**Kick-off: drawout vacuum circuit breaker**

Plants with 7.2 kV metal-clad switchgear want to keep their cells but need new breakers for them. We will build a three-pole drawout vacuum circuit breaker that rolls into those cells. Plan on 400 a year at a works cost of no more than €7,000.

**Ratings** (IEC 62271-100, indoors, still air)
- 1250 A, 50 Hz; 31.5 kA for 3 s, 80 kA peak
- 20 kV for one minute, 60 kV impulse
- Fault current ended within 80 ms of the trip command
- 10,000 operations

**Control**
- 125 V DC, no circuit above 20 A; opening and closing commands must work down to 70 V
- Once ready, it must open, close and open again with the supply lost
- Ready again within 10 s, or by hand with at most 200 N on the site's 500 mm handle

**The cell**
- Clear opening 600 mm wide, 820 mm high. Breaker length at most 920 mm over everything that projects; mass at most 160 kg.
- Six fixed round studs, 35 mm diameter: poles 178 mm apart, centres 362 and 667 mm above the floor. They enter our contacts by 15 to 25 mm and may sit 2 mm off centre.
- A screw-driven carriage with a 10 mm pin on each side moves the breaker through 200 mm.
- Earth bar 6 mm thick, on edge, 184 mm right of centre, top at 30 mm. The frame must stay earthed through the whole travel, for 31.5 kA over 3 s.
- Floor cams 43 mm high, 46 mm either side of centre. They must hold the breaker open while it is moved, and leave it discharged once withdrawn.
- A closed breaker must not come free of the carriage.

Processes and suppliers are open.

---

**What the fault and the cell fix**

The studs fix the pole pitch at 178 mm. At 80 kA, neighbouring poles push or pull on each other with 2×10⁻⁷ × 80,000² / 0.178 = 7.2 kN per metre. That side load sizes the supports, and the same peak tries to blow the contacts open. The control side needs energy that is already on board when the battery fails.

**Poles behind, mechanism in front**

One layout puts the mechanism under the poles. The lower terminals are only 362 mm above the floor, and the closing springs I need measure 354 mm between their pins before any insulation gap, so they cannot stand there; laid flat, they would leave the whole mechanism to be serviced from under the poles, where a place in front needs only a panel taken off. I stand the interrupters upright behind a housing 199 mm deep. An insulating rod for each pole passes through the rear wall to bell cranks below the interrupter. Overall length is about 825 mm.

**Energy for closing**

A solenoid fed from the battery would have to deliver about 60 J in some 50 ms. That is 1.2 kW net out of the 2.5 kW that 20 A allows, and it is useless with the supply lost. I use two tension springs on cranks of 22 mm. They fall from 2,030 to 1,080 N over 44 mm: 2 × 1,555 N × 0.044 m = 137 J, over twice what the contact and opening springs take up.

A gearmotor straight on the camshaft would need 71 N m and a second drive for the handle. Instead, a motor eccentric and the hand lever share one 72-tooth ratchet. The motor moves it a tooth a turn, so at 720 rpm a full turn takes 6 s. By hand, 71 N m on 500 mm is 142 N.

The cam is case-hardened 16MnCr5. Its dwell holds the breaker closed while the springs recharge. A roller clutch in a slipping brake catches the camshaft as it swings back.

**Keeping the contacts shut**

I take 2.5 kN as the least force that holds the 62 mm copper-chromium contacts at 80 kA. Each rod drives its bell cranks through a spring. After the contacts touch, the rod runs on 15.6 mm and the spring reaches 1.14 kN; the crank ratio of 2.96 makes that 3.4 kN. With 3.2 mm of contact worn away, 2.8 kN remains. The open gap is 10 mm, and a shim on top of each stem's yoke sets it.

The three springs and the opening spring load the pole shaft with about 3 × 1.14 kN × 64 mm + 20 N m = 240 N m. I design for 250, which gives at most 47 MPa of shear from twisting in the 30 mm S355 bar; its bending is still to be worked out.

**Letting go with 70 V**

A prop under a 66 mm lever would carry 250 / 0.066 = 3.8 kN. With friction of 0.15 it takes 570 N to pull out, and a compact magnet gives 110 N at 70 V. So the linkage ends on a trip latch, which rests on a half-cut shaft. The magnet pulls 33 mm off that shaft's axis: 3.6 N m, against an estimated 1.7 needed. Once the latch is free the linkage folds, even during closing. A shock absorber stops the opening stroke.

**Bare poles at 178 mm**

Each pole stands on two epoxy standoffs, 85 mm long. I estimate 850 N m of side load at each foot. A 94 mm strip of the 4 mm rear wall has a section modulus of 251 mm³ and would see 3,400 MPa. A plain wall strong enough would be 16 mm thick and add about 31 kg to the 142 kg that the pieces weigh without any bars: 173 kg breaks the mass limit. Two S355 bars, 50 × 25 mm, behind the standoffs carry the moment from foot to foot at 850,000 / 4,060 = 209 MPa beside their holes, for 8 kg.

The supports close round the current, so they are non-magnetic stainless. Rods, tie plates and the barriers beside the poles are glass polyester. Each barrier is a 4 mm sheet, 444 × 660 mm, screwed to one bracket on the rear wall and one on the base.

**The current path**

The free length of each copper bar is 60 × 8 mm: 1250 / 480 = 2.6 A/mm². The moving stem needs 10 mm of travel. I choose three packets of copper foil, 486 mm² together, over a sliding contact, which would wear over 10,000 operations.

Each terminal is a ring of eight sprung fingers, 540 mm² in all. It can tilt on the arm's collar to follow a stud 2 mm off centre, which a rigid socket could not. The arm's end screw lies about 32 mm behind the mouth, clear of a stud that enters 25 mm.

**Racking and earthing**

Two hooks drop over the carriage's pins, and a pedal lifts them. When the breaker is closed, a pin driven by the pole shaft stands over the hooks' third arm and keeps them down. The floor cams lift two trippers. One holds the breaker tripped and the motor off; the other releases the closing springs, which run down against the brake. Two sprung copper jaws straddle the earth bar and slide along it.

**What 400 a year and €7,000 allow**

In its first year a €20,000 press tool adds €50 to a piece that each breaker uses once. So housing, levers and brackets are laser cut and, where needed, folded, from 3 and 4 mm sheet for the housing and 2 mm for its front panel. The 48 fingers make 19,200 a year, about €1 each for the same tool, so they are stamped. The contact arms are drop forged, then turned and milled; the standoffs are cast round brass inserts.

The cost aim also decides sharing: both release magnets use the same working parts, and all six terminals and standoffs are alike. The trip and close latches and the pawls are case-hardened and ground where they work; the cam's track is milled before hardening.

The interrupters are alumina tubes with Kovar caps and a soft copper flange between them, brazed shut in a vacuum furnace. Their parts must centre one another, hence the spigots and collars.

Bought: gearmotor, needle bearings, roller clutch, shock absorber, switches, relay, stroke counter, control plug and fasteners.

**Order of assembly**

1. Bolt the inner plates to the pan; fit latches and trip shaft.
2. Thread the camshaft through its cam and charging gear.
3. Fit the shock absorber, then the pole shaft and linkage.
4. Close the sides with their rails; add motor and magnets.
5. Fit the opening spring, the rear wall with its standoffs, the top and the base.
6. Bolt on the finished poles, pin their rods and screw the barriers to their brackets.
7. Wire it, hook in the closing springs from the front, and fit the panel.

**Check against the brief**

- Cost: not costed. Shared parts and laser cutting serve it, but every piece must be priced against the €7,000 before release.
- Opening and length: met, 580 × 745 mm and about 825 mm.
- Mass: not shown. The specification estimate is 139 kg; a sum of the pieces gives about 150 kg of the 160 allowed, without the earth strap. To be summed again with it and weighed.
- Studs: pitch, heights and entry met (the fingers grip from 7 mm behind the mouth, the screw lies at 32); the 2 mm offset is to be tested.
- 1250 A: to be tested. At 39 µΩ a pole the loss is 183 W; arms and clusters may bring it nearer 70 µΩ and 330 W, whose heating has to be worked out.
- 31.5 kA for 3 s and 80 kA peak: to be tested, as are breaking and making such faults.
- 20 kV and 60 kV: to be tested. This is the weakest point. Tie-screw heads on neighbouring poles are 68.4 mm apart, and those on the outer poles pass the sides of a 600 mm opening at 67 mm, where 60 kV without a test asks for 90. The pitch is fixed, so glass polyester barriers stand between the poles and outside the outer two. The way through air round them is at least 97 mm, but the supports are only 85 mm from the rear wall, and the rings of the outer clusters, behind the barriers, pass the sides of the opening at 89.5 mm. Both gaps stay open: if the test fails, the standoffs must grow to 90 mm and the rings need insulating covers. The barriers must be in place for this test and, as they hinder cooling, for the one at 1250 A; with their brackets they weigh 9 kg.
- 80 ms: to be tested. Estimate: 18 ms for the magnet, 30 for the linkage, 10 to current zero.
- 10,000 operations: to be tested. At the end of its free travel each rod picks up its cranks with an estimated 5 to 7 kN, and it clears the wall's window by only about 1.5 mm. The rod's fatigue under that blow needs a sum before the test.
- 70 V: to be tested. For opening I have 3.6 N m against an estimated 1.7; closing uses the same magnet, but its latch load must still be worked out.
- 20 A: met, 16 A at motor start and 7 A in a coil.
- Open, close, open without supply: not shown. The push buttons need none and 137 J are stored for about 60, but staying closed depends on the lined brake described below.
- Ready again: met, 6 s at rated speed. By hand 142 N before friction, to be measured.
- Carriage: 200 mm travel met on the wheels. The hooks' notches are about 12 mm wide at the mouth for the 10 mm pins, whose place and height I must ask of the buyer.
- Earthing: contact through the travel met. The fault current is not met. Bolt holes leave 294 mm² in the two jaws, which would heat by about 250 K; their 107 A/mm² is within the 125 usual for copper earthing over 3 s. But the 3 mm steel pan round their mounting, about 470 mm², would get far hotter. A copper strap of at least the jaws' 294 mm² must carry the current past the pan to the rear wall; its joints there have to be worked out and the whole path tested.
- Floor cams: holding the breaker open is met, as they lift the trip tripper by 15.5 mm and 9 free the latch. Only 0.3 mm is then left under its guide, so its travel must grow to allow for tolerances. The hooks' cross bar clears them by 3.4 mm with the pedal down. Running the springs down is not met: they do so only if the brake slips below 47 N m, and I expect 41 dry. Greased I expect 14, where the camshaft needs 12 to stay on the cam's dwell after closing. Both margins are too thin. The brake needs a dry lining, sealed from grease and set to about 24 N m, half of 47 and twice 12. The drum has only 0.3 and 0.2 mm free at its ends, so room for the seals has to be worked out; the lining's wear is to be tested.
- Closed breaker held to the carriage: met once the carriage pins' height is confirmed. The pin over the hooks' arm lets them rise only 1.3 mm in notches 16 mm deep.

The model that follows still lacks the copper earth strap, the lined brake and the trippers' longer travel. I will not release the breaker for manufacture until all three are drawn, the open sums and questions are settled, and every test listed above is passed with them in place.

design.py (build123d, millimetres) builds the pieces and their assembly, and ends with product, the parts list, where each made piece names the folder of its shop programs. Its other words: bodies: what moves as one, the first standing still; joins: how the copies of a body hold; joints: a tree, each at 0 in the pose drawn; stops: copies that meet at the end of a range; loops: pins that close a linkage; followers: pushed along until they touch; rolls: how it runs on the floor; springs: their two ends; order: each copy with the way it comes from, and how far; show: about six seconds of the product at work; along: threaded on before the wire is fixed; yearly: how many are made in a year; spec: the ratings, loads, sizes and flows of such a product; drives: what moves each axis; tools: tool points with their payload; harnesses: wires and cables with their ends, holds and runs, cut to length; fills: oil, gas, sand, potting or vacuum in a vessel, not drawn. Part 1 of 7:

FILE: design.py
"""Drawout vacuum circuit breaker: three poles, 7.2 kV, 1250 A, 31.5 kA. Drawn open, with its springs charged.

x = 0 is the back of the housing, +x points to the operator, y = 0 is the middle pole, z = 0 lies under the wheels.
Points of the mechanism are (x, z); its angles run from +x toward +z.
"""
import math
from collections import defaultdict

from build123d import *


def polar(radius, angle):
    return Vector(radius, 0).rotate(Axis.Z, angle)


def heading(way):
    return math.degrees(math.atan2(way.Y, way.X))


def knee(a, reach_a, b, reach_b):
    """Where two links from a and b meet, on the left of the line from a to b."""
    span = (b - a).length
    cosine = min(1, (span ** 2 + reach_a ** 2 - reach_b ** 2) / (2 * span * reach_a))
    return a + polar(reach_a, heading(b - a) + math.degrees(math.acos(cosine)))


# ---------------------------------------------------------------- sizes: stock and fits
SHEET, PLATE, PANEL_T = 3, 4, 2  # each is bent at an inside radius of its thickness
BEND = 2 * SHEET
CLEAR = {4: 4.5, 5: 5.5, 6: 6.6, 8: 9, 10: 11, 12: 13.5}
PITCH = {4: 0.7, 5: 0.8, 6: 1, 8: 1.25, 10: 1.5, 12: 1.75, 20: 1.5}  # M20 is the damper's fine thread
HEXAGON = {4: (7, 2.8, 3.2), 6: (10, 4, 5.2), 8: (13, 5.3, 6.8), 10: (16, 6.4, 8.4), 12: (18, 7.5, 10.8)}  # flats, head, nut
E_CLIP = {6: (12, 0.7), 8: (16, 1), 9: (18.5, 1.1), 12: (23, 1.3)}  # groove: outside, thickness
WASHER = {6: (6.4, 14, 1.5), 8: (8.4, 18, 2), 10: (10.5, 20, 2), 12: (13, 29, 3)}
PIN_D, SMALL_PIN_D, LATCH_PIN_D, POST_D, DOWEL_D, SMALL_DOWEL_D, CLINCH_D = 10, 8, 12, 5, 6, 4, 10.5
RUN, SNUG, TIGHT, POST_TIGHT, RIBS, END_PLAY, PIN_END, LEAD = 0.08, 0.04, 0.04, 0.03, 0.08, 0.2, 3, 0.5
ROOT_R = 0.5  # in the inside corners of hardened pieces

# ---------------------------------------------------------------- sizes: housing
HALF_W, DEPTH, BASE_Z, HOUSING_H = 254, 199, 67, 640
TOP_Z, FLOOR_Z = BASE_Z + HOUSING_H, BASE_Z + SHEET
ROOF_Z, INSIDE_Y = TOP_Z - SHEET, HALF_W - SHEET
FLANGE, BOLT_IN = 33, 21
EDGE_BOLT_Y, LIP_Y = HALF_W - BOLT_IN, HALF_W - FLANGE - 2
SIDE_FOOT_Z, SIDE_HEAD_Z = 78, 697
REAR_FLANGES = [(SIDE_FOOT_Z, 138), (197, 558), (616, SIDE_HEAD_Z)]
REAR_TABS = [(156, 178), (575, 597)]
TOP_FLANGES, TOP_TAB = [(11, 104), (161, 192)], (121, 144)
RELIEF_W, RELIEF_D = 7, 4
LIFTING_SLOT, ROD_WINDOW = (17, 68, 649, 672), (-12, 12, 241, 313)
REAR_LIP_X, TOP_REAR_X, TOP_LIP = 36, 7, 30
PAN_REAR_LIP, PAN_FRONT_LIP, PAN_SIDE_LIP, OPERATOR_WINDOW = 38, 20, 36, (16, 46, -6, 22)
INNER_FOOT, INNER_HEAD_X, INNER_BACK, INNER_FRONT, AUX_BOLT_OFF = (30, 186), 76, (265, 630), (100, 665), 20
BUTTON_HOLE_D, CHARGING_SLOT, WINDOW_W, FLAG_H, COUNTER_WINDOW_H = 42, (-11, 11, -20, 34), 26, 22, 16
SHAFT_HOLE_D = 31
TIE_MOUNTS, TIE_MOUNT_D, TIE_MOUNT_L = [(161, 143), (127, 351), (155, 555), (67, 555)], 6.4, 14
CUTOFF_SCREWS = [(161, 363), (161, 343)]
SWITCH_SET, MOTOR_GATE = 2, (158, 242)  # the switches' brackets slide so far each way; the motor comes out through the gate
EDGE_BOLT_Z = [638, 546, 520, 433, 356]
FOOT_BOLTS = [(x, 88) for x in (53, 104.5, 156)]
FOOT_TAB, PAN_TABS, PAN_TAB_Y = (40, 169), [(14, 37), (172, 193)], 264
PAN_BOLT_X, PAN_BOLT_Y = (25, 183), 238
TOP_BOLT_X, REAR_ROW_X, REAR_ROW_Y = (92, 178), 23, 205
PANEL_HALF, PANEL_Z, PANEL_SKIRT_Z, PANEL_RETURN = 259, (68, 745), 116, 30
PANEL_SCREW_Y, PANEL_SCREW_Z = 239, (105, 429, 687)
PANEL_NUT_D, SERRATED_T, PANE_T, PANE_HALF = 8.7, 0.7, 1, 21
HANDLE_Z, HANDLE_HALF, HANDLE_H, HANDLE_D = 655, 60, 38, 10
LEFT_WEB, RIGHT_WEB, LATCH_WEB = (-94, -90), (94, 98), (-9, -5)  # faces of the upright plates
LEFT_BOLT_Y, RIGHT_BOLT_Y = LEFT_WEB[1] - BOLT_IN, RIGHT_WEB[1] - BOLT_IN
LEFT_BOLT_Z, RIGHT_BOLT_Z, INNER_FOOT_X = (520, 601), (483, 520), (45, 92, 171)
LEFT_TAB_Z, RIGHT_TAB_Z, INNER_TAB_W, WALL_HOLE = [467, 560], [560], 20, (-14, 466)
LATCH_FOOT_BOLTS = [(x, LATCH_WEB[0] + BOLT_IN) for x in (128, 172)]
BEARING_PLATE, BEARING_PLATE_T, BEARING_BOLTS = 90, 6, 74
BOSS_D, BOSS_L, JOURNAL_D, NEEDLE_L = 45, 24, 25, 20
NEEDLE_D, CAMSHAFT_D = 31.98, 24.99
RING_BORE, RING_L, THRUST_D, THRUST_T = 20, 26.5, 42, 3  # inner ring IR20x25 and thrust washer LS2542 of the pole shaft

# ---------------------------------------------------------------- sizes: base
RAIL_Y, RAIL_W, RAIL_X, RAIL_FOOT_Z, CHANNEL_END_X, FRONT_FLANGE = 272, 32, (-433, 204), 5, 10, 46
RAIL_BOLT_Y, DECK_Y = RAIL_Y - RAIL_W / 2, 267
CHEEK_TAB_X, CHEEK_TAB_W = [-360 + 110 * k for k in range(4)], 24
RAIL_SLOT_X, RAIL_SLOT_W, RAIL_NOTCH_D, RAIL_NOTCH_H, RAIL_SPACER_BORE = -383, 16, 50, 5, 6.5
STRAP_X, STRAP_BOLT_X, STRAP_PIN_X, STRAP_PIN_HOLE_D = (-379, -315), -329, -360, 4.2
CROSS_X, CROSS_LIP_Z, CROSS_BOLT_Z, CROSS_BOLT_Y = -113, 110, 91, 148
GUSSET_Y, GUSSET_TOE, GUSSET_TOP, GUSSET_BOLT_X, GUSSET_BOLT_Z = 200, 90, 221, -100, (210, 146, 125)
FLANGE_NUT_Z = [*EDGE_BOLT_Z, *GUSSET_BOLT_Z[::2], CROSS_BOLT_Z]
WHEEL_D, TREAD_D, WHEEL_L, WHEEL_FLANGE_T, WHEEL_BORE, WHEEL_PLAY = 54, 46, 20, 4, 14, 0.5
AXLE_D, REAR_AXLE, FRONT_AXLE, AXLE_WASHER_D, AXLE_WASHER_T = 12, (-395, WHEEL_D / 2), (147, WHEEL_D / 2), 28, 2.5
AXLE_COLLAR_D, AXLE_FLANGE_D, AXLE_FLANGE_T = 16, 24, 2 * AXLE_WASHER_T
RAIL_SCREWS, RAIL_HOLES, RAIL_TOP_HOLE_X = [(-343, 28), (-271, 34)], [(-23, 38), (2, 38)], -139
GUIDE_POSTS, GUIDE_POST_D, STUB_L, WHEEL_CLIP_AT = [(-52, 51), (26, 51)], 11, 18, 13
RAIL_BEVEL, RAIL_TOP_HOLE_D, JOGGLE_TOP_Z, CROSS_HOLE_Y = 18, 8.5, 106, 84
CELL_LATCH, CELL_LATCH_Y, CELL_LATCH_SWING = Vector(PAN_BOLT_X[1], 46), 230, 7
PIVOT_D, PIVOT_PLAY, PIVOT_L, PIVOT_BLOCK_W, PIVOT_BLOCK_H, PIVOT_THREAD = 14, 0.3, 7, 16, 30, 15
LATCH_BAR_X, LATCH_BAR_Z, LATCH_ARM_L, LATCH_ARM_LOW = (11, 21), (3, 18), 160, -18  # about the pivot
INTERLOCK_Y, INTERLOCK_PIN_AT, OPERATOR_PIN_L, PEDAL_W, PEDAL_L = 135, 156, 14, 70, 44
EARTH_Y, EARTH_X, EARTH_L, EARTH_T, EARTH_BOLT_OFF, EARTH_LOW_Z = 184, 120, 50, 6, 29, 33  # the cell's bar stands to z = 30
EARTH_BOLT_X = [EARTH_X - 12, EARTH_X + 12]
JAW_T, JAW_BOLT_Z, JAW_THROAT, JAW_SPRING_L, JAW_BEVEL, JAW_BEVEL_ANGLE = 4, 41, 4, 24, 3, 20
JAW_Z = (51.5, 33.5, 20, 6)  # heel, knee, toe and tail
PLUG_AT, PLUG_BOLT_OFF, PLUG_BUSH_D, PLUG_BUSH_L, PLUG_RING_D = (112, -175), 25, 10, SHEET + 0.3, 18
WIDE_WASHER = (6.6, 22, 2)

# ---------------------------------------------------------------- sizes: poles
POLE_PITCH = 178
POLE_Y = (-POLE_PITCH, 0, POLE_PITCH)
LOWER_DECK_Z, UPPER_DECK_Z = 413, 616  # heights on a support count from its deck, away from the interrupter
SUPPORT_HALF, SUPPORT_H, SUPPORT_TIP_X, SUPPORT_ARM = 42, 83, -414, (34, 67)
DECK_X, DECK_TABS, DECK_HOLE_D, DECK_WINDOW, DECK_NOTCH = -233, [(-229, -208), (-153, -132)], 42, (-118, -102, -22, 22), 8
WEB_X, WEB_H, DOUBLER_T, DOUBLER_HALF = -250, 50, 10, 26
SIGHT_WINDOW, SPARE_SLOT_H, SPARE_HOLE, BRIDGE_END = (-195, -164, 4, 14), 34.5, (-130.5, 68), 28
STANDOFF_L, STANDOFF_H = 85, 41
INSERT_OFF, INSERT_D, INSERT_L, INSERT_THREAD = 18, 18, 30, 19
BACKING_HALF, BACKING_W, BACKING_T, BACKING_PLAY = 209, 50, 25, 2
SUPPORT_ROOT_X = -STANDOFF_L - PLATE
TIE_X, TIE_OVER, TIE_T, TIE_BOLTS = (-292, -235), 66, 6, [(-280, 41), (-248, 10)]
BARRIER_X, BARRIER_Z, BARRIER_T, BARRIER_OFF = (-450, -6), (80, 740), 4, 17  # the sheet's middle stands so far beside its brackets' bolts
BARRIER_FOOT_X, BARRIER_BOLT_Z, BRACKET_HALF, BRACKET_L, BRACKET_SCREW = -347, 520, 18, 32, (11, 22)
BARRIER_SEATS = [(-EDGE_BOLT_Y, -1), (LEFT_BOLT_Y, 1), (RIGHT_BOLT_Y, 1), (EDGE_BOLT_Y, 1)]  # bolt, and the side of it where the sheet stands
TERMINAL_H, BAR_W, BAR_T, BAR_END_X = 51, 60, 8, -436
LOWER_Z, UPPER_Z = LOWER_DECK_Z - TERMINAL_H, UPPER_DECK_Z + TERMINAL_H
ARM_W, ARM_H, ARM_END_X, ARM_BOLT_X, BAR_BOLT_OFF = 46, 24, -392, -405, 11
ARM_TAPER, SLIT_W, SLIT_SAW_D, SLIT_SAW_AT = (-16, -46), 1.2, 63, (38, -44)  # counted from the cluster
CLUSTER_X, CLUSTER_L, STUD_D, CLUSTER_BORE = -495, 81, 35, 42  # tulip for a 35 mm fixed contact
COLLAR_D, COLLAR_NOSE_D, FORK_W = 40, 38, BAR_T + 0.2  # the tulip tilts on its collar to a contact 2 off centre
FINGERS, FINGER_W, FINGER_T, FINGER_DIP, RING_AT, LEAF_T = 8, 13.5, 5, 8, 44, 0.8
COMB_D, COMB_T, COMB_TOOTH, COMB_PLAY, COMB_THREAD = 53, 2.5, 2.5, 0.5, 12  # the spacer between the fingers
FINGER_LUG_W, FINGER_LUG_L = 16.8, 5
LEAF_PRELOAD = 14  # degrees at the crown, about 25 N on each end of a finger
BOTTLE_X, CERAMIC_D, CERAMIC_BORE, CERAMIC_H, SEAM_Z = -176, 101, 87, 77, 507.5
CAP_D, CAP_H, CAP_T, SHIELD_T, SHIELD_D = 96, 13, 1.5, 1, 80
CAP_PILOT_D, SEAM_PILOT_D, PILOT_L = CAP_D - 2 * CAP_T - 0.1, CERAMIC_BORE - 0.7, 2  # the copper pilot grows to fit in the furnace
BOTTLE_Z = (SEAM_Z - SHIELD_T / 2 - CERAMIC_H - CAP_H, SEAM_Z + SHIELD_T / 2 + CERAMIC_H + CAP_H)
STEM_D, STEM_FLAT, STEM_FOOT_Z, SPIGOT_D, SPIGOT_L, BUSH_D = 30, 13, 380.5, 16, 4, 36
BUSH_L, STEM_SOCKET_L, STEM_INSERT_D, STEM_INSERT_L, STEM_LIP_D, STEM_DOWEL_L, STEM_OVERRUN = 18, 32, 16, 31, 38, 9, 2.5
STEM_FLAT_L = BOTTLE_Z[0] + BUSH_L + STEM_OVERRUN - STEM_FOOT_Z
CONTACT_D, CONTACT_T, CONTACT_Z, GAP = 62, 10, 515, 10
CONTACT_DISH, CONTACT_PETALS, CONTACT_SLOT_OFF, CONTACT_SLOT_W, EROSION = (20, 1), 4, 17, 4, 3.2
BELLOWS_D, BELLOWS_BORE, BELLOWS_Z = 50, 38, (BOTTLE_Z[0] + CAP_T, 473)
BLOCK_L, BLOCK_W, BLOCK_H, BLOCK_BORE = 98, 76, TERMINAL_H - BAR_T / 2 - SHEET, STEM_D + 0.1
BLOCK_BOLT_OFF, DECK_BOLT_Y, BLOCK_THREAD = 34, 28, 20
SHUNT_W, PACKET_T, SHUNT_BOLT_X, SHUNT_KNEE_X, SHUNT_TIP = 54, 3, -351, (-322, -222), (-288, 270)
LOWER_BAR_END_X, SHUNT_BEND_R = SHUNT_BOLT_X + 17, 11
FOILS = 12  # in a packet
YOKE_T, YOKE_HALF, YOKE_X, STEM_DOWEL_X = 4, 27.7, (-19, 13), -11.5
SHIM_T = 1.5
CRANK_PIVOT, ROD_PIN = Vector(-147, 354), Vector(-122, 271)
STEM_PIN = Vector(BOTTLE_X, CRANK_PIVOT.Y - GAP / 2)
CRANK_Y, CRANK_SWING = 28, 2 * math.degrees(math.atan2(GAP / 2, CRANK_PIVOT.X - BOTTLE_X))
ROD_T, ROD_SLOT_W, ROD_SLOT_L, ROD_BOLT_OFF, ROD_BOLT_D, ROD_BUSH_L = 10, 15, 26, 28, 6.2, 16
ROD_EYE_R = 27  # the laminate round the lever's pin takes the blow of opening
SPRING_SEAT, CONTACT_SPRING_L = 18, 89

# ---------------------------------------------------------------- sizes: mechanism
POLE_SHAFT, CAMSHAFT = Vector(60, 222), Vector(150, 323)
POLE_SHAFT_D, POLE_SWING, LEVER_T, STOP_LEVER_T, LEVER_HUB, LEVER_GAP = 30, 40, 6, 15, 22, 11.6
ROD_LEVER, MAIN_LEVER, TAIL_LEVER, INTERLOCK_ANGLE = (66, 70), (56, 76), (40, 160), -35  # radius and angle
ROD_EYE, MAIN_EYE, TAIL_EYE = (POLE_SHAFT + polar(*lever) for lever in (ROD_LEVER, MAIN_LEVER, TAIL_LEVER))
ROD_L, ROD_TILT = (ROD_EYE - ROD_PIN).length, heading(ROD_EYE - ROD_PIN)
BUFFER_ARM, BUFFER_D, BUFFER_BORE, BUFFER_L, HORN_R = (50, 270), 24, 16, 24, 8
BUFFER = POLE_SHAFT + polar(*BUFFER_ARM)
STRIKER, STRIKER_R, DAMPER_Y, DAMPER_LUG_X, DAMPER_LUG_Z, DAMPER_LUG_T = polar(45, -3), 12, 76, (-30, 16), 188, 12
DAMPER_D, DAMPER_L, DAMPER_STROKE, DAMPER_BUTTON_H, DAMPER_NUT_H = 20, 80, 15, 5, 6
DAMPER = POLE_SHAFT + STRIKER - Vector(0, STRIKER_R)  # the top of its button, pressed home
SADDLE_BOLT, RELAY_BOLT = (-137, 218), (-65, 487)
SADDLE_X, SADDLE_W, SADDLE_T, SADDLE_BORE, SADDLE_THREAD = (PLATE - POLE_SHAFT.X, -4), 40, 16, POLE_SHAFT_D + 0.2, 16
CAM_Y, CAM_T, CAM_LOW, CAM_HIGH, CAM_OFFSET, POCKET_PLAY = -46, 15, 20, 45, 18.4, 0.8
CAM_POCKET, CAM_RISE, CAM_DROP, MAIN_ROLLER_D, LINK_SPACER_AT = 165, 100, 183.5, 30, 22
CAM_HUB_D, CAM_PIN_AT, LATCH_LINK_W, LATCH_LINK_EYE = 35, 20, 14, 21
MAIN_ROLLER = CAMSHAFT + polar(CAM_LOW + MAIN_ROLLER_D / 2, CAM_POCKET)
TRIP_LATCH, TRIP_SWING, RESET_SWING = Vector(183, 262), 31, 0.6  # reset, it stands 1 mm off the D-shaft
LATCH_EYE = TRIP_LATCH + polar(46, 253)
MAIN_LINK_L, LATCH_LINK_L = (MAIN_ROLLER - MAIN_EYE).length, (MAIN_ROLLER - LATCH_EYE).length
TRIP_SHAFT, TRIP_SHAFT_D, PADDLE_SWING, RIDE_SWING = Vector(140, 173), 16, 15, 8.5  # at 8.5 it rides on the latch's blade
LEFT_NEEDLES, RIGHT_NEEDLES, TRIP_BOSS_D = (15.99, 21.98, 12), (8.99, 12.98, 10), (28, 20)  # HK1612, HK0910: journal h6, seat N6
FLAT_ANGLE = heading(TRIP_LATCH - TRIP_SHAFT) + PADDLE_SWING
LATCH_REACH, LATCH_HALF = round((TRIP_LATCH - TRIP_SHAFT).length - 0.6, 1), 14
LATCH_ANGLE = heading(knee(TRIP_LATCH, LATCH_REACH, TRIP_SHAFT, TRIP_SHAFT_D / 2) - TRIP_LATCH)
BLADE_SWEEP, BLADE_W, LATCH_ANVIL, LATCH_SPACER_D = 29, 12, Vector(76, -6), 16
LATCH_PINS = [TRIP_LATCH,
              TRIP_LATCH + Vector(45, LATCH_HALF + LATCH_PIN_D / 2).rotate(Axis.Z, LATCH_ANGLE + RESET_SWING),
              TRIP_LATCH + (LATCH_ANVIL - Vector(0, BUFFER_D / 2)).rotate(Axis.Z, LATCH_ANGLE - TRIP_SWING)]
TRIP_Y, CLOSE_Y, PADDLE_HALF, PADDLE_REACH = CAM_Y, -138, 31, 43
PADDLE_BEND_Z, PADDLE_FOOT_Z, PADDLE_SCREW_OFF = (-45, -12), (-80, -66), 18.5  # about the D-shaft
BUTTON_Z, BUTTON_D, BUTTON_H, BUTTON_THREAD = 112, 34, 16, 10.5
COIL_X, COIL_Z, COIL_D, BOBBIN_L, BARREL_D, CHEEK_T, WINDING_D = 123, 140, 40, 38, 21.5, 2.5, 39
COIL_TURNS, COIL_WIRE = 1360, 0.4  # 18 ohms: 7 A at 125 V for 40 ms
CORE_D, CORE_L, CONE_AT, CORE_TENON_D, CORE_TENON_FLAT, CORE_TENON_L = 18, 14.5, 9, 13, 5, 3.7
TONGUE_D, TONGUE_T, TONGUE_PLAY, PLUNGER_BUSH_D = 8, 5, 1.7, 20
MAGNET_HALF, MAGNET_EDGES, MAGNET_LEG, MAGNET_CAP_T, COIL_TAB_OFF = PADDLE_HALF - SHEET - 1, (-15, 21), BOBBIN_L + 0.3, 8, 7
COIL_BOLTS = [(86, COIL_Z), (102, COIL_Z)]
LIFT_PIN, TRIPPER_Y, TRIPPER_W, TRIPPER_LIFT = Vector(79, 170), (-46, 46), 19, 15.8
TRIPPER_ROLLER_Z, GUIDE_Z, GUIDE_BOLTS = 37, 105, [(36, -30), (36, 30)]
POSITION_TIP = Vector(LIFT_PIN.X + TRIPPER_W / 2, TRIPPER_Y[1], 121)  # position switch
TRIPPER_NOTCH, TRIPPER_RAMP = (-10, 2), 5  # it frees the switch while the D-shaft still rides on the blade
POSITION_BRACKET_X, POSITION_SCREWS = (100, 126), [(106, 39), (120, 39)]
CLOSE_LATCH, CLOSE_LATCH_Y, CLOSE_LATCH_T, CLOSE_SWING = Vector(116, 260), -108, 8, 18
CLOSE_LATCH_POST, CLOSE_LATCH_HEEL, CLOSE_LATCH_PEG, CLOSE_HORN = Vector(88, 272), Vector(74, 279), Vector(116, 219), Vector(144, 219)
CLOSE_LINK_Y, CLOSE_LINK_POST, CLOSE_LINK_LIFT = CLOSE_Y + PADDLE_HALF + END_PLAY, CLOSE_HORN + Vector(-12, 11), 25
ROLLER_D, TRACK_ROLLER_W, PAWL_T, SIDE_GRIND = 19, 9.8, 10, 0.1  # pawls, dog and close latch are ground on both sides
STOP_ROLLER, SPRING_CRANK, CRANK_T, CRANK_FACE_Y = polar(34, 180), polar(22, 284), 15, (-134, 119.5)
CRANK_BORE, CRANK_SEAT_D, CRANK_DOWEL_L = 20, 19.99, 30
CRANK_PIN_D, CRANK_SHANK_D, CRANK_PIN_L, HOOK_AT, SPOOL_D, SPOOL_L, NECK_W = 16, 14, 60, 27.5, 27, 15, 8.5
ANCHOR, ANCHOR_NECK, ANCHOR_FLAT, OPENING_Y, RESET_Y = Vector(130, 655), 21, 11, 42, -21.5
HAND_LEVER_Y, ROCKER_Y, RATCHET_Y, DRIVE_PLATE_Y, DRIVE_PLATE_T = 26, 36.5, 47, 67.5, 12  # their left faces
TEETH, TOOTH_ROOT, TOOTH_TIP, NOTCH_ANGLE, DOG_ROOT, DOG_TIP = 72, 42.5, 45, 24, 18, 22
RATCHET_L, GULLET_R, SHANK_D, LINER_D = 2 * PAWL_T + 0.3, 2.1, 9, 28
TOOTH_HOOK, TOOTH_LAND = 12, 0.7  # degrees: the undercut draws the pawls in under load
RATCHET_HOLES = [polar(35, a) for a in (0, 120, 240)]  # for the milling fixture
PAWL_PIVOT, PAWL_EAR, PAWL_POST = polar(57, -35), Vector(61, -33), Vector(61, -7)  # with the pawl's nose at angle 0
HOLD_ANGLE, DRIVE_ANGLE, PAWL_LASH, PAWL_LIFT, DOG_LASH, ROCKER_SWING = 130, 215, 1.4, 0.5, 6, 8
KICK_ANGLE, DOG_PIVOT, DOG_NOSE_ANGLE, DOG_LIFT, DOG_POST = 290, polar(32, 238), 196, 10, polar(32, 208)
KICK_POST, DOG_BACK, DOG_TAIL_ANGLE = CAMSHAFT + polar(48, KICK_ANGLE), polar(21, 280), 322
PAWL_SPAN, RETURN_SPAN, LINK_SPAN = 26, 50, 51.6  # between the posts of the small springs
PLATE_POST = DOG_POST + polar(PAWL_SPAN, 94)
MOTOR, MOTOR_SHAFT_D, ECCENTRIC_D, THROW = Vector(142, 205), 15, 42, 8
MOTOR_BOLTS = [Vector(18 * u, 32 * v) for u in (-1, 1) for v in (-1, 1)]  # about its shaft; they clear the damper
ROCKER_ROLLER = MOTOR + Vector(ECCENTRIC_D / 2 - THROW + ROLLER_D / 2, 0)
ROCKER_POST = Vector(158, 257)
STOP_ROD_ARM, STOP_ROD_D, HAND_SWING, SOCKET = (88, 90), 16, 17, Vector(165, 373)
STOP_ROD = CAMSHAFT + polar(*STOP_ROD_ARM)
BACKSTOP_D, BACKSTOP_L, BRAKE_T, BRAKE_WALL, BRAKE_SLIT = 45, 30, 10, 7, 4
BRAKE_BOLT_AT, BRAKE_EAR, BRAKE_STACK = 39, 9, 18.2
CIRCLIP = (42.5, 52, 1.75)  # DIN 471 for a 45 shaft: groove, outside, thickness
LEVER_POST, BRAKE_POST = polar(72, 132), polar(72, STOP_ROD_ARM[1])
SOCKET_D, SOCKET_BORE, SPACER_D, SPACER_BORE = 20, 13, 30, JOURNAL_D + 0.2
LINK_L, LINK_Y, OPERATOR_Y, OPERATOR_L, OPERATOR_TRAVEL, OPERATOR_POST = 203, 212, 124, 185, 30, Vector(26, 130)
AUX_SWITCH, FLAG = POLE_SHAFT + polar(LINK_L, 90), POLE_SHAFT + polar(LINK_L, 64)
FLAG_POST, FLAG_REACH, FLAG_THREAD, WINDOW_Y = Vector(31, -4), 44, 12, 196
COUNTER, COUNTER_ARM, COUNTER_SWING, COUNTER_BOLTS = Vector(178, 261), 20, 30, [(142, 227), (160, 227)]
CUTOFF_LOBE, SWITCH_TIP, SWITCH_W, SWITCH_PRESS, SWITCH_SPARE = 38, 8.7, 17.5, 1.8, 0.7  # the switches snap over at 0.9
SWITCH_HOLES = [(u, SWITCH_TIP + 18) for u in (6, 31.4)]
LATCH_PLATE_X, LATCH_PLATE_SILL, LATCH_PLATE_EAR, LATCH_PLATE_EYE = (104, 190), 95, (66, 157), 25
STEADY_D, STEADY_L, STEADY_COLLAR = 30, 7, 2.5  # the latch plate's bush on the camshaft
GUIDE_X, GUIDE_HALF, FLAG_W, FLAG_MARK_AT = (24, 56, 98), 58, 27, 18
CUTOFF_FOOT_X, CUTOFF_ARM, CUTOFF_BRACKET_Z, CUTOFF_NOTCH = 172, 60, (334, 397), (24, 70, 325, 371)
COUNTER_BRACKET_X, COUNTER_FOOT_Z, COUNTER_SHELF, RELAY_JOGGLE_Z, RELAY_EDGE_Y = (132, 190), 219, 68, 509, 6
STUB_POST, SHORT_POST, MEDIUM_POST, LONG_POST = 8, 12, 25, 32  # to the groove for the spring's loop

# ---------------------------------------------------------------- sizes: control wiring
GROMMET_HOLE, GROMMET_BORE, TAB_W, TAB_T, TAB_L, LUG_T = 20, 17.5, 6.3, 0.8, 8, 0.8  # tabs to DIN 46244
PAN_GROMMET, LOW_GROMMET, HIGH_GROMMET, FLOOR_TIES = (164, -189), Vector(140, 95), Vector(36, 500), [(140, 50), (152, 150)]
TRUNK_Y, TRUNK_ANGLES = TIE_MOUNT_L + 9 - HALF_W, (95, 102, 130, 215)  # the way that it runs at each tie mount
TIE_BASES, WALL_TIE_BASE, TIE_BASE_H = [((146, 247), 99), ((124, 457), 75)], Vector(PLATE, -137, 508), 6
PLUG_L, PLUG_PINS = 50, [(9 * (k - 3.5), z) for k in range(8) for z in (-27, -18, -9)]
AUX_H, AUX_DECKS, AUX_TAB_OFF = 56, [16 + 15 * k for k in range(6)], 10
SWITCH_TERMINALS = {name: (u, SWITCH_TIP + 26) for name, u in (("NC", -1), ("COM", 11), ("NO", 23))}
SWITCH_CASE, CHECK_TABS = (-6, 43, SWITCH_TIP, SWITCH_TIP + 24), {"COM": (SWITCH_TIP + 18, 0), "NO": (SWITCH_TIP + 6, 0)}
MOTOR_TABS, BRUSH_CAP = [(0, 100), (0, 110)], 35
RELAY_H, RELAY_TABS = 52, {"A2": (-11, 9), "A1": (11, 9), "11": (-11, -9), "14": (0, -9), "12": (11, -9)}
STRIP_WAYS, STRIP_ROW_OFF, STRIP_SEAT = [8.6 * (k - 3.5) for k in range(8)], 6, 9

# ---------------------------------------------------------------- sizes: springs (outside, wire, working coils, free length)
CONTACT_SPRING = (52, 6, 7, 132)  # 830 N open, 1130 N closed; at the contacts 3.4 kN, and 2.8 kN when they are worn out
CLOSING_SPRING = (50, 8, 26, 290)  # 2030 N charged, 1080 N discharged
OPENING_SPRING = (32, 5, 62, 364)  # 460 N open, 600 N closed
RESET_SPRING, RETURN_SPRING, PADDLE_SPRING = (16, 2, 40, 104), (8, 1, 32, 46), (7, 0.8, 35, 40)
PAWL_SPRING, COUNTER_SPRING, JAW_SPRING = (6.5, 0.6, 18, 23), (8, 1.2, 108, 144), (14, 2.5, 5, 28)


# ---------------------------------------------------------------- sketches and features
PLANES = {"X": Plane.YZ, "Y": Plane.XZ, "Z": Plane.XY}
EX, EY, EZ = Vector(1, 0, 0), Vector(0, 1, 0), Vector(0, 0, 1)
WAYS = {"X": EX, "Y": EY, "Z": EZ}
ORIGIN, SIDES = Vector(0, 0), (-1, 1)


def outline(corners):
    """A face from its corners (u, v) or (u, v, radius)."""
    corners = [(c.X, c.Y) if isinstance(c, Vector) else c for c in corners]
    points, runs, edges = [Vector(*c[:2]) for c in corners], [], []
    for k, (corner, here) in enumerate(zip(corners, points)):
        if len(corner) == 2:
            runs.append([here])
            continue
        back, on = (points[k - 1] - here).normalized(), (points[(k + 1) % len(points)] - here).normalized()
        half, radius = math.radians(back.get_angle(on)) / 2, corner[2]
        crown = here + (back + on).normalized() * (radius / math.sin(half) - radius)
        runs.append([here + back * (radius / math.tan(half)), crown, here + on * (radius / math.tan(half))])
    for run, following in zip(runs, runs[1:] + runs[:1]):
        if len(run) == 3:
            edges.append(Edge.make_three_point_arc(*run))
        if (following[0] - run[-1]).length > 1e-6:
            edges.append(Edge.make_line(run[-1], following[0]))
    face = Face(Wire(edges))
    return face if face.normal_at().Z > 0 else -face


def rect(u0, u1, v0, v1, radius=0):
    return outline([(u, v, radius) if radius else (u, v) for u, v in ((u0, v0), (u1, v0), (u1, v1), (u0, v1))])


def disc(at, d):
    return Pos(Vector(at)) * Face(Wire.make_circle(d / 2))


def lobes(*circles):
    """The face that a belt round these circles (centre, radius) encloses; they are listed counter-clockwise."""
    circles, normals, edges = [(Vector(c), r) for c, r in circles], [], []
    for (a, ra), (b, rb) in zip(circles, circles[1:] + circles[:1]):
        normals.append(heading(b - a) - math.degrees(math.acos((ra - rb) / (b - a).length)))
    for k, ((a, ra), (b, rb)) in enumerate(zip(circles, circles[1:] + circles[:1])):
        sweep_angle = (normals[k] - normals[k - 1]) % 360
        edges.append(Edge.make_three_point_arc(*(a + polar(ra, normals[k - 1] + sweep_angle * f) for f in (0, 0.5, 1))))
        edges.append(Edge.make_line(a + polar(ra, normals[k]), b + polar(rb, normals[k])))
    return Face(Wire(edges))


def slot(a, b, width):
    return lobes((a, width / 2), (b, width / 2))


def flatted(d, u0, u1):
    """A round hole or shank with flats at u0 and u1."""
    return (disc(ORIGIN, d) & rect(u0, u1, -d, d)).faces()[0]


def bent(line, t, radius=None, shift=0):
    """The section of sheet t thick along its middle line, bent at that inside radius; shift moves it to the left."""
    points, middle = [Vector(p) for p in line], (radius or t) + t / 2
    ways = [(b - a).normalized() for a, b in zip(points, points[1:])]

    def skin(off):
        corners = []
        for here, a, b in zip(points, ways[:1] + ways, ways + ways[-1:]):
            at, turn = here + EZ.cross(a + b) * (off / (1 + a.dot(b))), a.cross(b).Z
            corners.append((at.X, at.Y, middle - off * math.copysign(1, turn)) if abs(turn) > 1e-6 else (at.X, at.Y))
        return corners

    return outline(skin(shift - t / 2) + skin(shift + t / 2)[::-1])


def pad(face, start, end, axis="Z", mode=Mode.ADD):
    """Extrudes a face between two places on an axis; (u, v) are (y, z), (x, z) or (x, y)."""
    placed = Pos(WAYS[axis] * min(start, end)) * (PLANES[axis].location * face)
    extrude(placed, abs(end - start), dir=WAYS[axis], mode=mode)


def cut(face, start=-1000, end=1000, axis="Z"):
    pad(face, start, end, axis, Mode.SUBTRACT)


def drill(points, d, start=-1000, end=1000, axis="Z"):
    cut(Sketch([disc(at, d) for at in points]), start, end, axis)


def cross_drill(z, angle, d=DOWEL_D, start=-60, end=60):
    """A hole square to the z axis, through it."""
    plane = Plane(origin=polar(start, angle) + EZ * z, z_dir=polar(1, angle))
    extrude(plane.location * disc(ORIGIN, d), end - start, dir=plane.z_dir, mode=Mode.SUBTRACT)


def turn(profile, mode=Mode.ADD):
    """Revolves corners (r, z), or a face, about the z axis."""
    revolve(Plane.XZ.location * (outline(profile) if isinstance(profile, list) else profile), Axis.Z, mode=mode)


def tube(outside, inside, start, end, mode=Mode.ADD):
    turn(rect(inside / 2, outside / 2, start, end), mode)


def shaft(d, start, end, lead=LEAD):
    turn([(0, start), (d / 2 - lead, start), (d / 2, start + lead), (d / 2, end - lead), (d / 2 - lead, end), (0, end)])


def stub(d, end, lead=LEAD):
    """A round from z = 0, chamfered at its far end."""
    turn([(0, 0), (d / 2, 0), (d / 2, end - math.copysign(lead, end)), (d / 2 - lead, end), (0, end)])


def bore(d, start, end, lead=LEAD):
    """A hole along z, chamfered at both mouths."""
    turn([(0, start), (d / 2 + lead, start), (d / 2, start + lead), (d / 2, end - lead), (d / 2 + lead, end), (0, end)], Mode.SUBTRACT)


def tapped(d, depth, mouth, along):
    """A blind thread; the core hole runs on for three pitches and ends in the drill's point."""
    core, floor, plane = round(d - PITCH[d], 1) / 2, depth + 3 * PITCH[d], Plane(mouth, z_dir=along)
    hole = [(0, 0), (d / 2, 0), (d / 2, depth), (core, depth), (core, floor), (0, floor + core * math.tan(math.radians(20)))]
    revolve(plane.location * Plane.XZ.location * outline(hole), Axis(mouth, along), mode=Mode.SUBTRACT)


def blend(plate, radius):
    """Rounds the inside corners of a plate's outline."""
    solid = plate.part
    corners = [edge for edge in solid.edges().filter_by(Axis.Z)
               if sum(solid.is_inside(edge.center() + polar(0.1, angle)) for angle in range(3, 360, 10)) > 19]
    fillet(corners, radius)


def groove(d, start, end):
    tube(d + 20, d, start, end, Mode.SUBTRACT)


def relief(d, shoulder, way):
    """A round groove beside a shoulder, for the grinding wheel to run out."""
    turn(disc((d / 2, shoulder + way * ROOT_R), 2 * ROOT_R) & rect(0, d / 2, shoulder - d, shoulder + d), Mode.SUBTRACT)


def clip_groove(size, at, way=1):
    """Groove for a DIN 6799 clip."""
    groove(size, at, at + way * (E_CLIP[size][1] + 0.05))


def square(centre, pitch):
    return [Vector(centre) + Vector(u, v) * (pitch / 2) for u in SIDES for v in SIDES]


# ---------------------------------------------------------------- list of pieces
PIECES, MAKERS = {}, {}
S235, S355, C45 = "mild steel S235", "structural steel S355", "steel C45"
CASE_STEEL, ALLOY_STEEL = "case-hardening steel 16MnCr5", "alloy steel 42CrMo4"
FREE_STEEL, STAINLESS, COPPER, COPPER_FOILS = "free-cutting steel 11SMnPb30", "stainless steel 304", "copper ETP", "laminated busbar copper"
KOVAR, VACUUM_COPPER = "nickel alloy Kovar", "copper OFHC"
ZINC, YELLOW_ZINC, BLACK, GREY = "zinc steel", "#a99a66 zinc steel", "blackened steel", "#8b9092 paint"


def piece(**entry):
    """Enters make_left_side_sheet in the list as "Left side sheet", make_bolt_m8x16 as "Bolt M8x16"."""
    def enter(maker):
        folder = maker.__name__.removeprefix("make_")
        first, *words = folder.split("_")
        name = " ".join([first.capitalize(), *(w.capitalize() if w[1:2].isdigit() else w for w in words)])
        PIECES[name], MAKERS[name] = entry if "bought" in entry else {"folder": folder, **entry}, maker
        return maker
    return enter


def made(material=S235, finish=ZINC, **more):
    return piece(material=material, finish=finish, **more)


def bought(name, finish=YELLOW_ZINC, **more):
    return piece(bought=name, finish=finish, **more)


def thread(d, pitch, start, end, male=False):
    return {"male": male, "d": d, "pitch": pitch, "from": list(start), "to": list(end)}


# ---------------------------------------------------------------- housing
def side_sheet(side):
    """Outer face at y = 0, flanged inward at the back, top and front."""
    rear, front, top, inward = PLATE + BEND, DEPTH - BEND, ROOF_Z - BEND, -side
    web, lip, skin = inward * SHEET / 2, inward * FLANGE, (0, inward * SHEET, "Y")
    with BuildPart() as sheet:
        pad(rect(rear, front, SIDE_FOOT_Z, top), *skin)
        for z0, z1 in REAR_FLANGES:
            pad(bent([(rear + 1, web), (PLATE + SHEET / 2, web), (PLATE + SHEET / 2, lip)], SHEET), z0, z1)
        for (_, z0), (z1, _), tab in zip(REAR_FLANGES, REAR_FLANGES[1:], REAR_TABS):
            pad(rect(PLATE, rear, z0 + RELIEF_W, z1 - RELIEF_W), *skin)
            pad(rect(0, PLATE, *tab), *skin)
            for z in (z0, z1 - RELIEF_W):
                cut(rect(0, rear + RELIEF_D, z, z + RELIEF_W), axis="Y")
        for x0, x1 in TOP_FLANGES:
            pad(bent([(web, top - 1), (web, ROOF_Z - SHEET / 2), (lip, ROOF_Z - SHEET / 2)], SHEET), x0, x1, "X")
        (_, x0), (x1, _) = TOP_FLANGES
        pad(rect(x0 + RELIEF_W, x1 - RELIEF_W, top, ROOF_Z), *skin)
        pad(rect(*TOP_TAB, ROOF_Z, TOP_Z), *skin)
        for x in (x0, x1 - RELIEF_W):
            cut(rect(x, x + RELIEF_W, top - RELIEF_D, TOP_Z), axis="Y")
        for z0, z1 in [(SIDE_FOOT_Z, SIDE_HEAD_Z)] if side < 0 else [(SIDE_FOOT_Z, MOTOR_GATE[0]), (MOTOR_GATE[1], SIDE_HEAD_Z)]:
            pad(bent([(front - 1, web), (DEPTH - SHEET / 2, web), (DEPTH - SHEET / 2, lip)], SHEET), z0, z1)
        cut(rect(*LIFTING_SLOT, 1), axis="Y")
        drill([POLE_SHAFT], BOSS_D + 0.3, axis="Y")
        drill([CAMSHAFT], SHAFT_HOLE_D, axis="Y")
        drill(FOOT_BOLTS, CLEAR[8], axis="Y")
        drill(square(POLE_SHAFT, BEARING_BOLTS), CLINCH_D, axis="Y")
        drill([(inward * BOLT_IN, z) for z in FLANGE_NUT_Z], CLINCH_D, 0, rear, "X")
        drill([(x, inward * BOLT_IN) for x in TOP_BOLT_X], CLINCH_D)
        drill([(inward * (HALF_W - PANEL_SCREW_Y), z) for z in PANEL_SCREW_Z], PANEL_NUT_D, front, DEPTH, "X")
        if side < 0:
            drill(TIE_MOUNTS, TIE_MOUNT_D, axis="Y")
            for x, z in CUTOFF_SCREWS:
                cut(slot((x, z - SWITCH_SET), (x, z + SWITCH_SET), CLEAR[6]), axis="Y")
        else:
            drill([FLAG], CLEAR[6], axis="Y")  # for the flag's stud
            drill(COUNTER_BOLTS, CLEAR[5], axis="Y")
    return sheet.part


@made()
def make_left_side_sheet():
    return side_sheet(-1)


@made()
def make_right_side_sheet():
    return side_sheet(1)


REAR_ROW = [(REAR_ROW_X, y) for y in (-REAR_ROW_Y, LEFT_BOLT_Y, RIGHT_BOLT_Y, REAR_ROW_Y)]
INNER_TOP_BOLTS = [(x, y) for x in TOP_BOLT_X for y in (LEFT_BOLT_Y, RIGHT_BOLT_Y)]
EDGE_TOP_BOLTS = [(x, s * EDGE_BOLT_Y) for x in TOP_BOLT_X for s in SIDES]
INNER_FOOT_BOLTS = [(x, y) for x in INNER_FOOT_X for y in (LEFT_BOLT_Y, RIGHT_BOLT_Y)]
INNER_REAR_BOLTS = [(LEFT_BOLT_Y, z) for z in LEFT_BOLT_Z] + [(RIGHT_BOLT_Y, z) for z in RIGHT_BOLT_Z]
EDGE_REAR_BOLTS = [(s * EDGE_BOLT_Y, z) for s in SIDES for z in EDGE_BOLT_Z]
CROSS_BOLTS = [(s * y, CROSS_BOLT_Z) for y in (CROSS_BOLT_Y, EDGE_BOLT_Y) for s in SIDES]
GUSSET_BOLTS = [(s * EDGE_BOLT_Y, z) for s in SIDES for z in GUSSET_BOLT_Z[::2]]
GUSSET_MID_BOLTS = [(s * EDGE_BOLT_Y, GUSSET_BOLT_Z[1]) for s in SIDES]
REAR_PAN_BOLTS, FRONT_PAN_BOLTS = ([(x, s * PAN_BOLT_Y) for s in SIDES] for x in PAN_BOLT_X)
STANDOFF_Z = (LOWER_DECK_Z - STANDOFF_H, UPPER_DECK_Z + STANDOFF_H)
STANDOFF_BOLT_Y = [y + s * INSERT_OFF for y in POLE_Y for s in SIDES]
STANDOFF_BOLTS = [(y, z) for y in STANDOFF_BOLT_Y for z in STANDOFF_Z]
EARTH_BOLTS = [(x, EARTH_Y + EARTH_BOLT_OFF) for x in EARTH_BOLT_X]
PLUG_BOLTS = [(PLUG_AT[0], PLUG_AT[1] + s * PLUG_BOLT_OFF) for s in SIDES]
PANEL_SCREWS = [(s * PANEL_SCREW_Y, z) for s in SIDES for z in PANEL_SCREW_Z]
HANDLE_SCREWS = [(s * HANDLE_HALF, HANDLE_Z) for s in SIDES]


@made()
def make_rear_wall():
    top = ROOF_Z - 2 * PLATE
    with BuildPart() as wall:
        pad(rect(-HALF_W, HALF_W, BASE_Z, top), 0, PLATE, "X")
        pad(bent([(PLATE / 2, top - 1), (PLATE / 2, ROOF_Z - PLATE / 2), (REAR_LIP_X, ROOF_Z - PLATE / 2)], PLATE), -LIP_Y, LIP_Y, "Y")
        for side in SIDES:
            for z0, z1 in REAR_TABS:
                cut(rect(side * (INSIDE_Y - 0.2), side * HALF_W, z0 - 0.2, z1 + 0.2), axis="X")
        for y in POLE_Y:
            cut(Pos(y, 0) * rect(*ROD_WINDOW, 4), axis="X")
        for web, tab_z in ((LEFT_WEB, LEFT_TAB_Z), (RIGHT_WEB, RIGHT_TAB_Z)):
            for z in tab_z:
                cut(Pos(0, z) * rect(web[0] - 0.2, web[1] + 0.2, -INNER_TAB_W / 2 - 0.2, INNER_TAB_W / 2 + 0.2), axis="X")
        drill([WALL_HOLE], CLEAR[6], axis="X")
        drill(EDGE_REAR_BOLTS + INNER_REAR_BOLTS + CROSS_BOLTS + GUSSET_BOLTS + [SADDLE_BOLT, RELAY_BOLT], CLEAR[8], axis="X")
        drill(STANDOFF_BOLTS, CLEAR[10], axis="X")
        drill(GUSSET_MID_BOLTS, CLINCH_D, axis="X")
        drill(REAR_ROW, CLINCH_D)
    return wall.part


@made(S355)
def make_backing_bar():
    """Inside the rear wall, behind a row of standoffs. A fault pulls neighbouring poles opposite ways, with 850 N m at each foot;
    the bar leads that from foot to foot, at 210 MPa beside its holes"""
    with BuildPart() as bar:
        pad(rect(-BACKING_HALF, BACKING_HALF, -BACKING_W / 2, BACKING_W / 2), 0, BACKING_T)
        drill([(y, 0) for y in STANDOFF_BOLT_Y], CLEAR[10])
    return bar.part


@made()
def make_top_plate():
    front, middle = DEPTH - SHEET / 2, SHEET / 2
    with BuildPart() as plate:
        pad(rect(TOP_REAR_X, DEPTH - BEND, -HALF_W, HALF_W), 0, SHEET)
        pad(bent([(DEPTH - 10, middle), (front, middle), (front, -TOP_LIP)], SHEET), -LIP_Y, LIP_Y, "Y")
        for side in SIDES:
            cut(rect(TOP_TAB[0] - 0.2, TOP_TAB[1] + 0.2, side * (INSIDE_Y - 0.2), side * HALF_W))
        drill(REAR_ROW + INNER_TOP_BOLTS + EDGE_TOP_BOLTS, CLEAR[8])
    return plate.part


def tripper_slots():
    for y in TRIPPER_Y:
        cut(Pos(LIFT_PIN.X, y) * rect(-TRIPPER_W / 2 - 0.2, TRIPPER_W / 2 + 0.2, -SHEET / 2 - 0.2, SHEET / 2 + 0.2))


@made()
def make_bottom_pan():
    middle, edge = SHEET / 2, INSIDE_Y - BEND
    with BuildPart() as pan:
        pad(rect(PLATE + BEND, DEPTH - BEND, -edge, edge), 0, SHEET)
        pad(bent([(20, middle), (PLATE + middle, middle), (PLATE + middle, PAN_REAR_LIP)], SHEET), -LIP_Y, LIP_Y, "Y")
        pad(bent([(DEPTH - 20, middle), (DEPTH - middle, middle), (DEPTH - middle, PAN_FRONT_LIP)], SHEET), -LIP_Y, LIP_Y, "Y")
        for side in SIDES:
            wall = side * (INSIDE_Y - middle)
            pad(bent([(side * (edge - 1), middle), (wall, middle), (wall, PAN_SIDE_LIP)], SHEET), *FOOT_TAB, "X")
            for x0, x1 in PAN_TABS:
                pad(rect(x0, x1, side * edge, side * PAN_TAB_Y), 0, SHEET)
        drill([(x, z - BASE_Z) for x, z in FOOT_BOLTS], CLINCH_D, axis="Y")
        drill([(s * CROSS_BOLT_Y, CROSS_BOLT_Z - BASE_Z) for s in SIDES], CLINCH_D, 0, 20, "X")
        drill(INNER_FOOT_BOLTS + LATCH_FOOT_BOLTS + GUIDE_BOLTS + REAR_PAN_BOLTS + FRONT_PAN_BOLTS + EARTH_BOLTS, CLEAR[8])
        drill(PLUG_BOLTS, PLUG_RING_D)
        for x, y in POSITION_SCREWS:
            cut(slot((x - SWITCH_SET, y), (x + SWITCH_SET, y), CLEAR[5]))
        tripper_slots()
        cut(Pos(0, OPERATOR_Y) * rect(*OPERATOR_WINDOW, 2))
        drill([PAN_GROMMET], GROMMET_HOLE)
        drill(FLOOR_TIES, TIE_MOUNT_D)
    return pan.part

def inner_plate_blank(rear_bolt_z, tab_z):
    """Right face at y = 0, flanged to the left; the pole shaft enters its slot from behind"""
    web, half, low, high = -PLATE / 2, PLATE / 2, FLOOR_Z + 2 * PLATE, ROOF_Z - 2 * PLATE
    rear, front, lip, (sill, lintel) = 3 * PLATE, DEPTH - SHEET, -FLANGE - 1, INNER_FRONT
    pad(outline([(rear, low), (front - 5, low), (front - 5, sill - 5), (front, sill), (front, lintel), (front - 5, lintel + 5),
                 (front - 5, high), (rear, high)]), -PLATE, 0, "Y")
    pad(bent([(web, low + 1), (web, FLOOR_Z + half), (lip, FLOOR_Z + half)], PLATE), *INNER_FOOT, "X")
    pad(bent([(web, high - 1), (web, ROOF_Z - half), (lip, ROOF_Z - half)], PLATE), INNER_HEAD_X, front - 5, "X")
    pad(bent([(rear + 1, web), (PLATE + half, web), (PLATE + half, lip)], PLATE), *INNER_BACK)
    cut(slot((-20, POLE_SHAFT.Y), POLE_SHAFT, POLE_SHAFT_D + 4), axis="Y")
    for z in tab_z:  # these locate it in the rear wall
        cut(Pos(0, z) * rect(0, rear + RELIEF_D, -INNER_TAB_W / 2 - RELIEF_W, INNER_TAB_W / 2 + RELIEF_W), axis="Y")
        pad(Pos(0, z) * rect(0, rear + RELIEF_D, -INNER_TAB_W / 2, INNER_TAB_W / 2), -PLATE, 0, "Y")
    (lower, upper), room = STANDOFF_Z, BACKING_W / 2 + BACKING_PLAY
    for z0, z1 in ((lower - room, lower + room), (upper - room, TOP_Z)):  # for the backing bars
        cut(rect(-PLATE, PLATE + BACKING_T + BACKING_PLAY, z0, z1, PLATE), axis="Y")
    drill([CAMSHAFT], BOSS_D + 0.3, axis="Y")
    drill(square(CAMSHAFT, BEARING_BOLTS), CLINCH_D, axis="Y")
    drill([STOP_ROD], STOP_ROD_D, axis="Y")
    drill([LOW_GROMMET], GROMMET_HOLE, axis="Y")
    drill([(x, -BOLT_IN) for x in INNER_FOOT_X], CLINCH_D, 0, low)
    drill([(x, -BOLT_IN) for x in TOP_BOLT_X], CLINCH_D, high, TOP_Z)
    drill([(-BOLT_IN, z) for z in rear_bolt_z], CLINCH_D, axis="X")


AUX_BOLTS = [AUX_SWITCH + Vector(0, s * AUX_BOLT_OFF) for s in SIDES]
LATCH_SPRING_POST = CLOSE_LATCH_POST + polar(RETURN_SPAN, 90)
TRIP_SPRING_POST = LIFT_PIN + polar(RETURN_SPAN, 270)
ROCKER_SPRING_POST = ROCKER_POST + polar(RETURN_SPAN, 172)
LINK_SPRING_POST = CLOSE_LINK_POST + polar(LINK_SPAN, 237)
LATCH_REST_POST = CLOSE_LATCH_HEEL + polar(6 + PIN_D / 2, 80)


@made(S355)
def make_left_inner_plate():
    with BuildPart() as plate:
        inner_plate_blank(LEFT_BOLT_Z, LEFT_TAB_Z)
        drill([ANCHOR], JOURNAL_D + 0.2, axis="Y")
        drill([HIGH_GROMMET], GROMMET_HOLE, axis="Y")
        drill([TRIP_SHAFT], TRIP_BOSS_D[0], axis="Y")
        drill(LATCH_PINS, LATCH_PIN_D, axis="Y")
        drill([CLOSE_LATCH], SHANK_D, axis="Y")
        drill([LATCH_SPRING_POST, LATCH_REST_POST], SMALL_PIN_D, axis="Y")
        drill([LINK_SPRING_POST], POST_D, axis="Y")
        drill(COIL_BOLTS + AUX_BOLTS, CLEAR[6], axis="Y")
        cut(slot(LIFT_PIN, LIFT_PIN + Vector(1, TRIPPER_LIFT), 14), axis="Y")
    return plate.part


@made(S355)
def make_right_inner_plate():
    half = DAMPER_LUG_T / 2 + 0.2
    with BuildPart() as plate:
        inner_plate_blank(RIGHT_BOLT_Z, RIGHT_TAB_Z)
        cut(Pos(ANCHOR) * Rot(0, 0, -90) * flatted(JOURNAL_D + 0.2, -JOURNAL_D, ANCHOR_FLAT + 0.1), axis="Y")
        drill([MOTOR], 30.2, axis="Y")
        cut(slot(MOTOR, (DEPTH, MOTOR.Y), MOTOR_SHAFT_D + 1), axis="Y")
        drill([MOTOR + p for p in MOTOR_BOLTS], CLEAR[6], axis="Y")
        drill([KICK_POST, ROCKER_SPRING_POST, OPERATOR_POST], SMALL_PIN_D, axis="Y")
        drill([BUFFER], CLEAR[10], axis="Y")
        cut(Pos(DAMPER.X + sum(DAMPER_LUG_X) / 2, DAMPER_LUG_Z) * rect(-half, half, -half, half), axis="Y")
    return plate.part
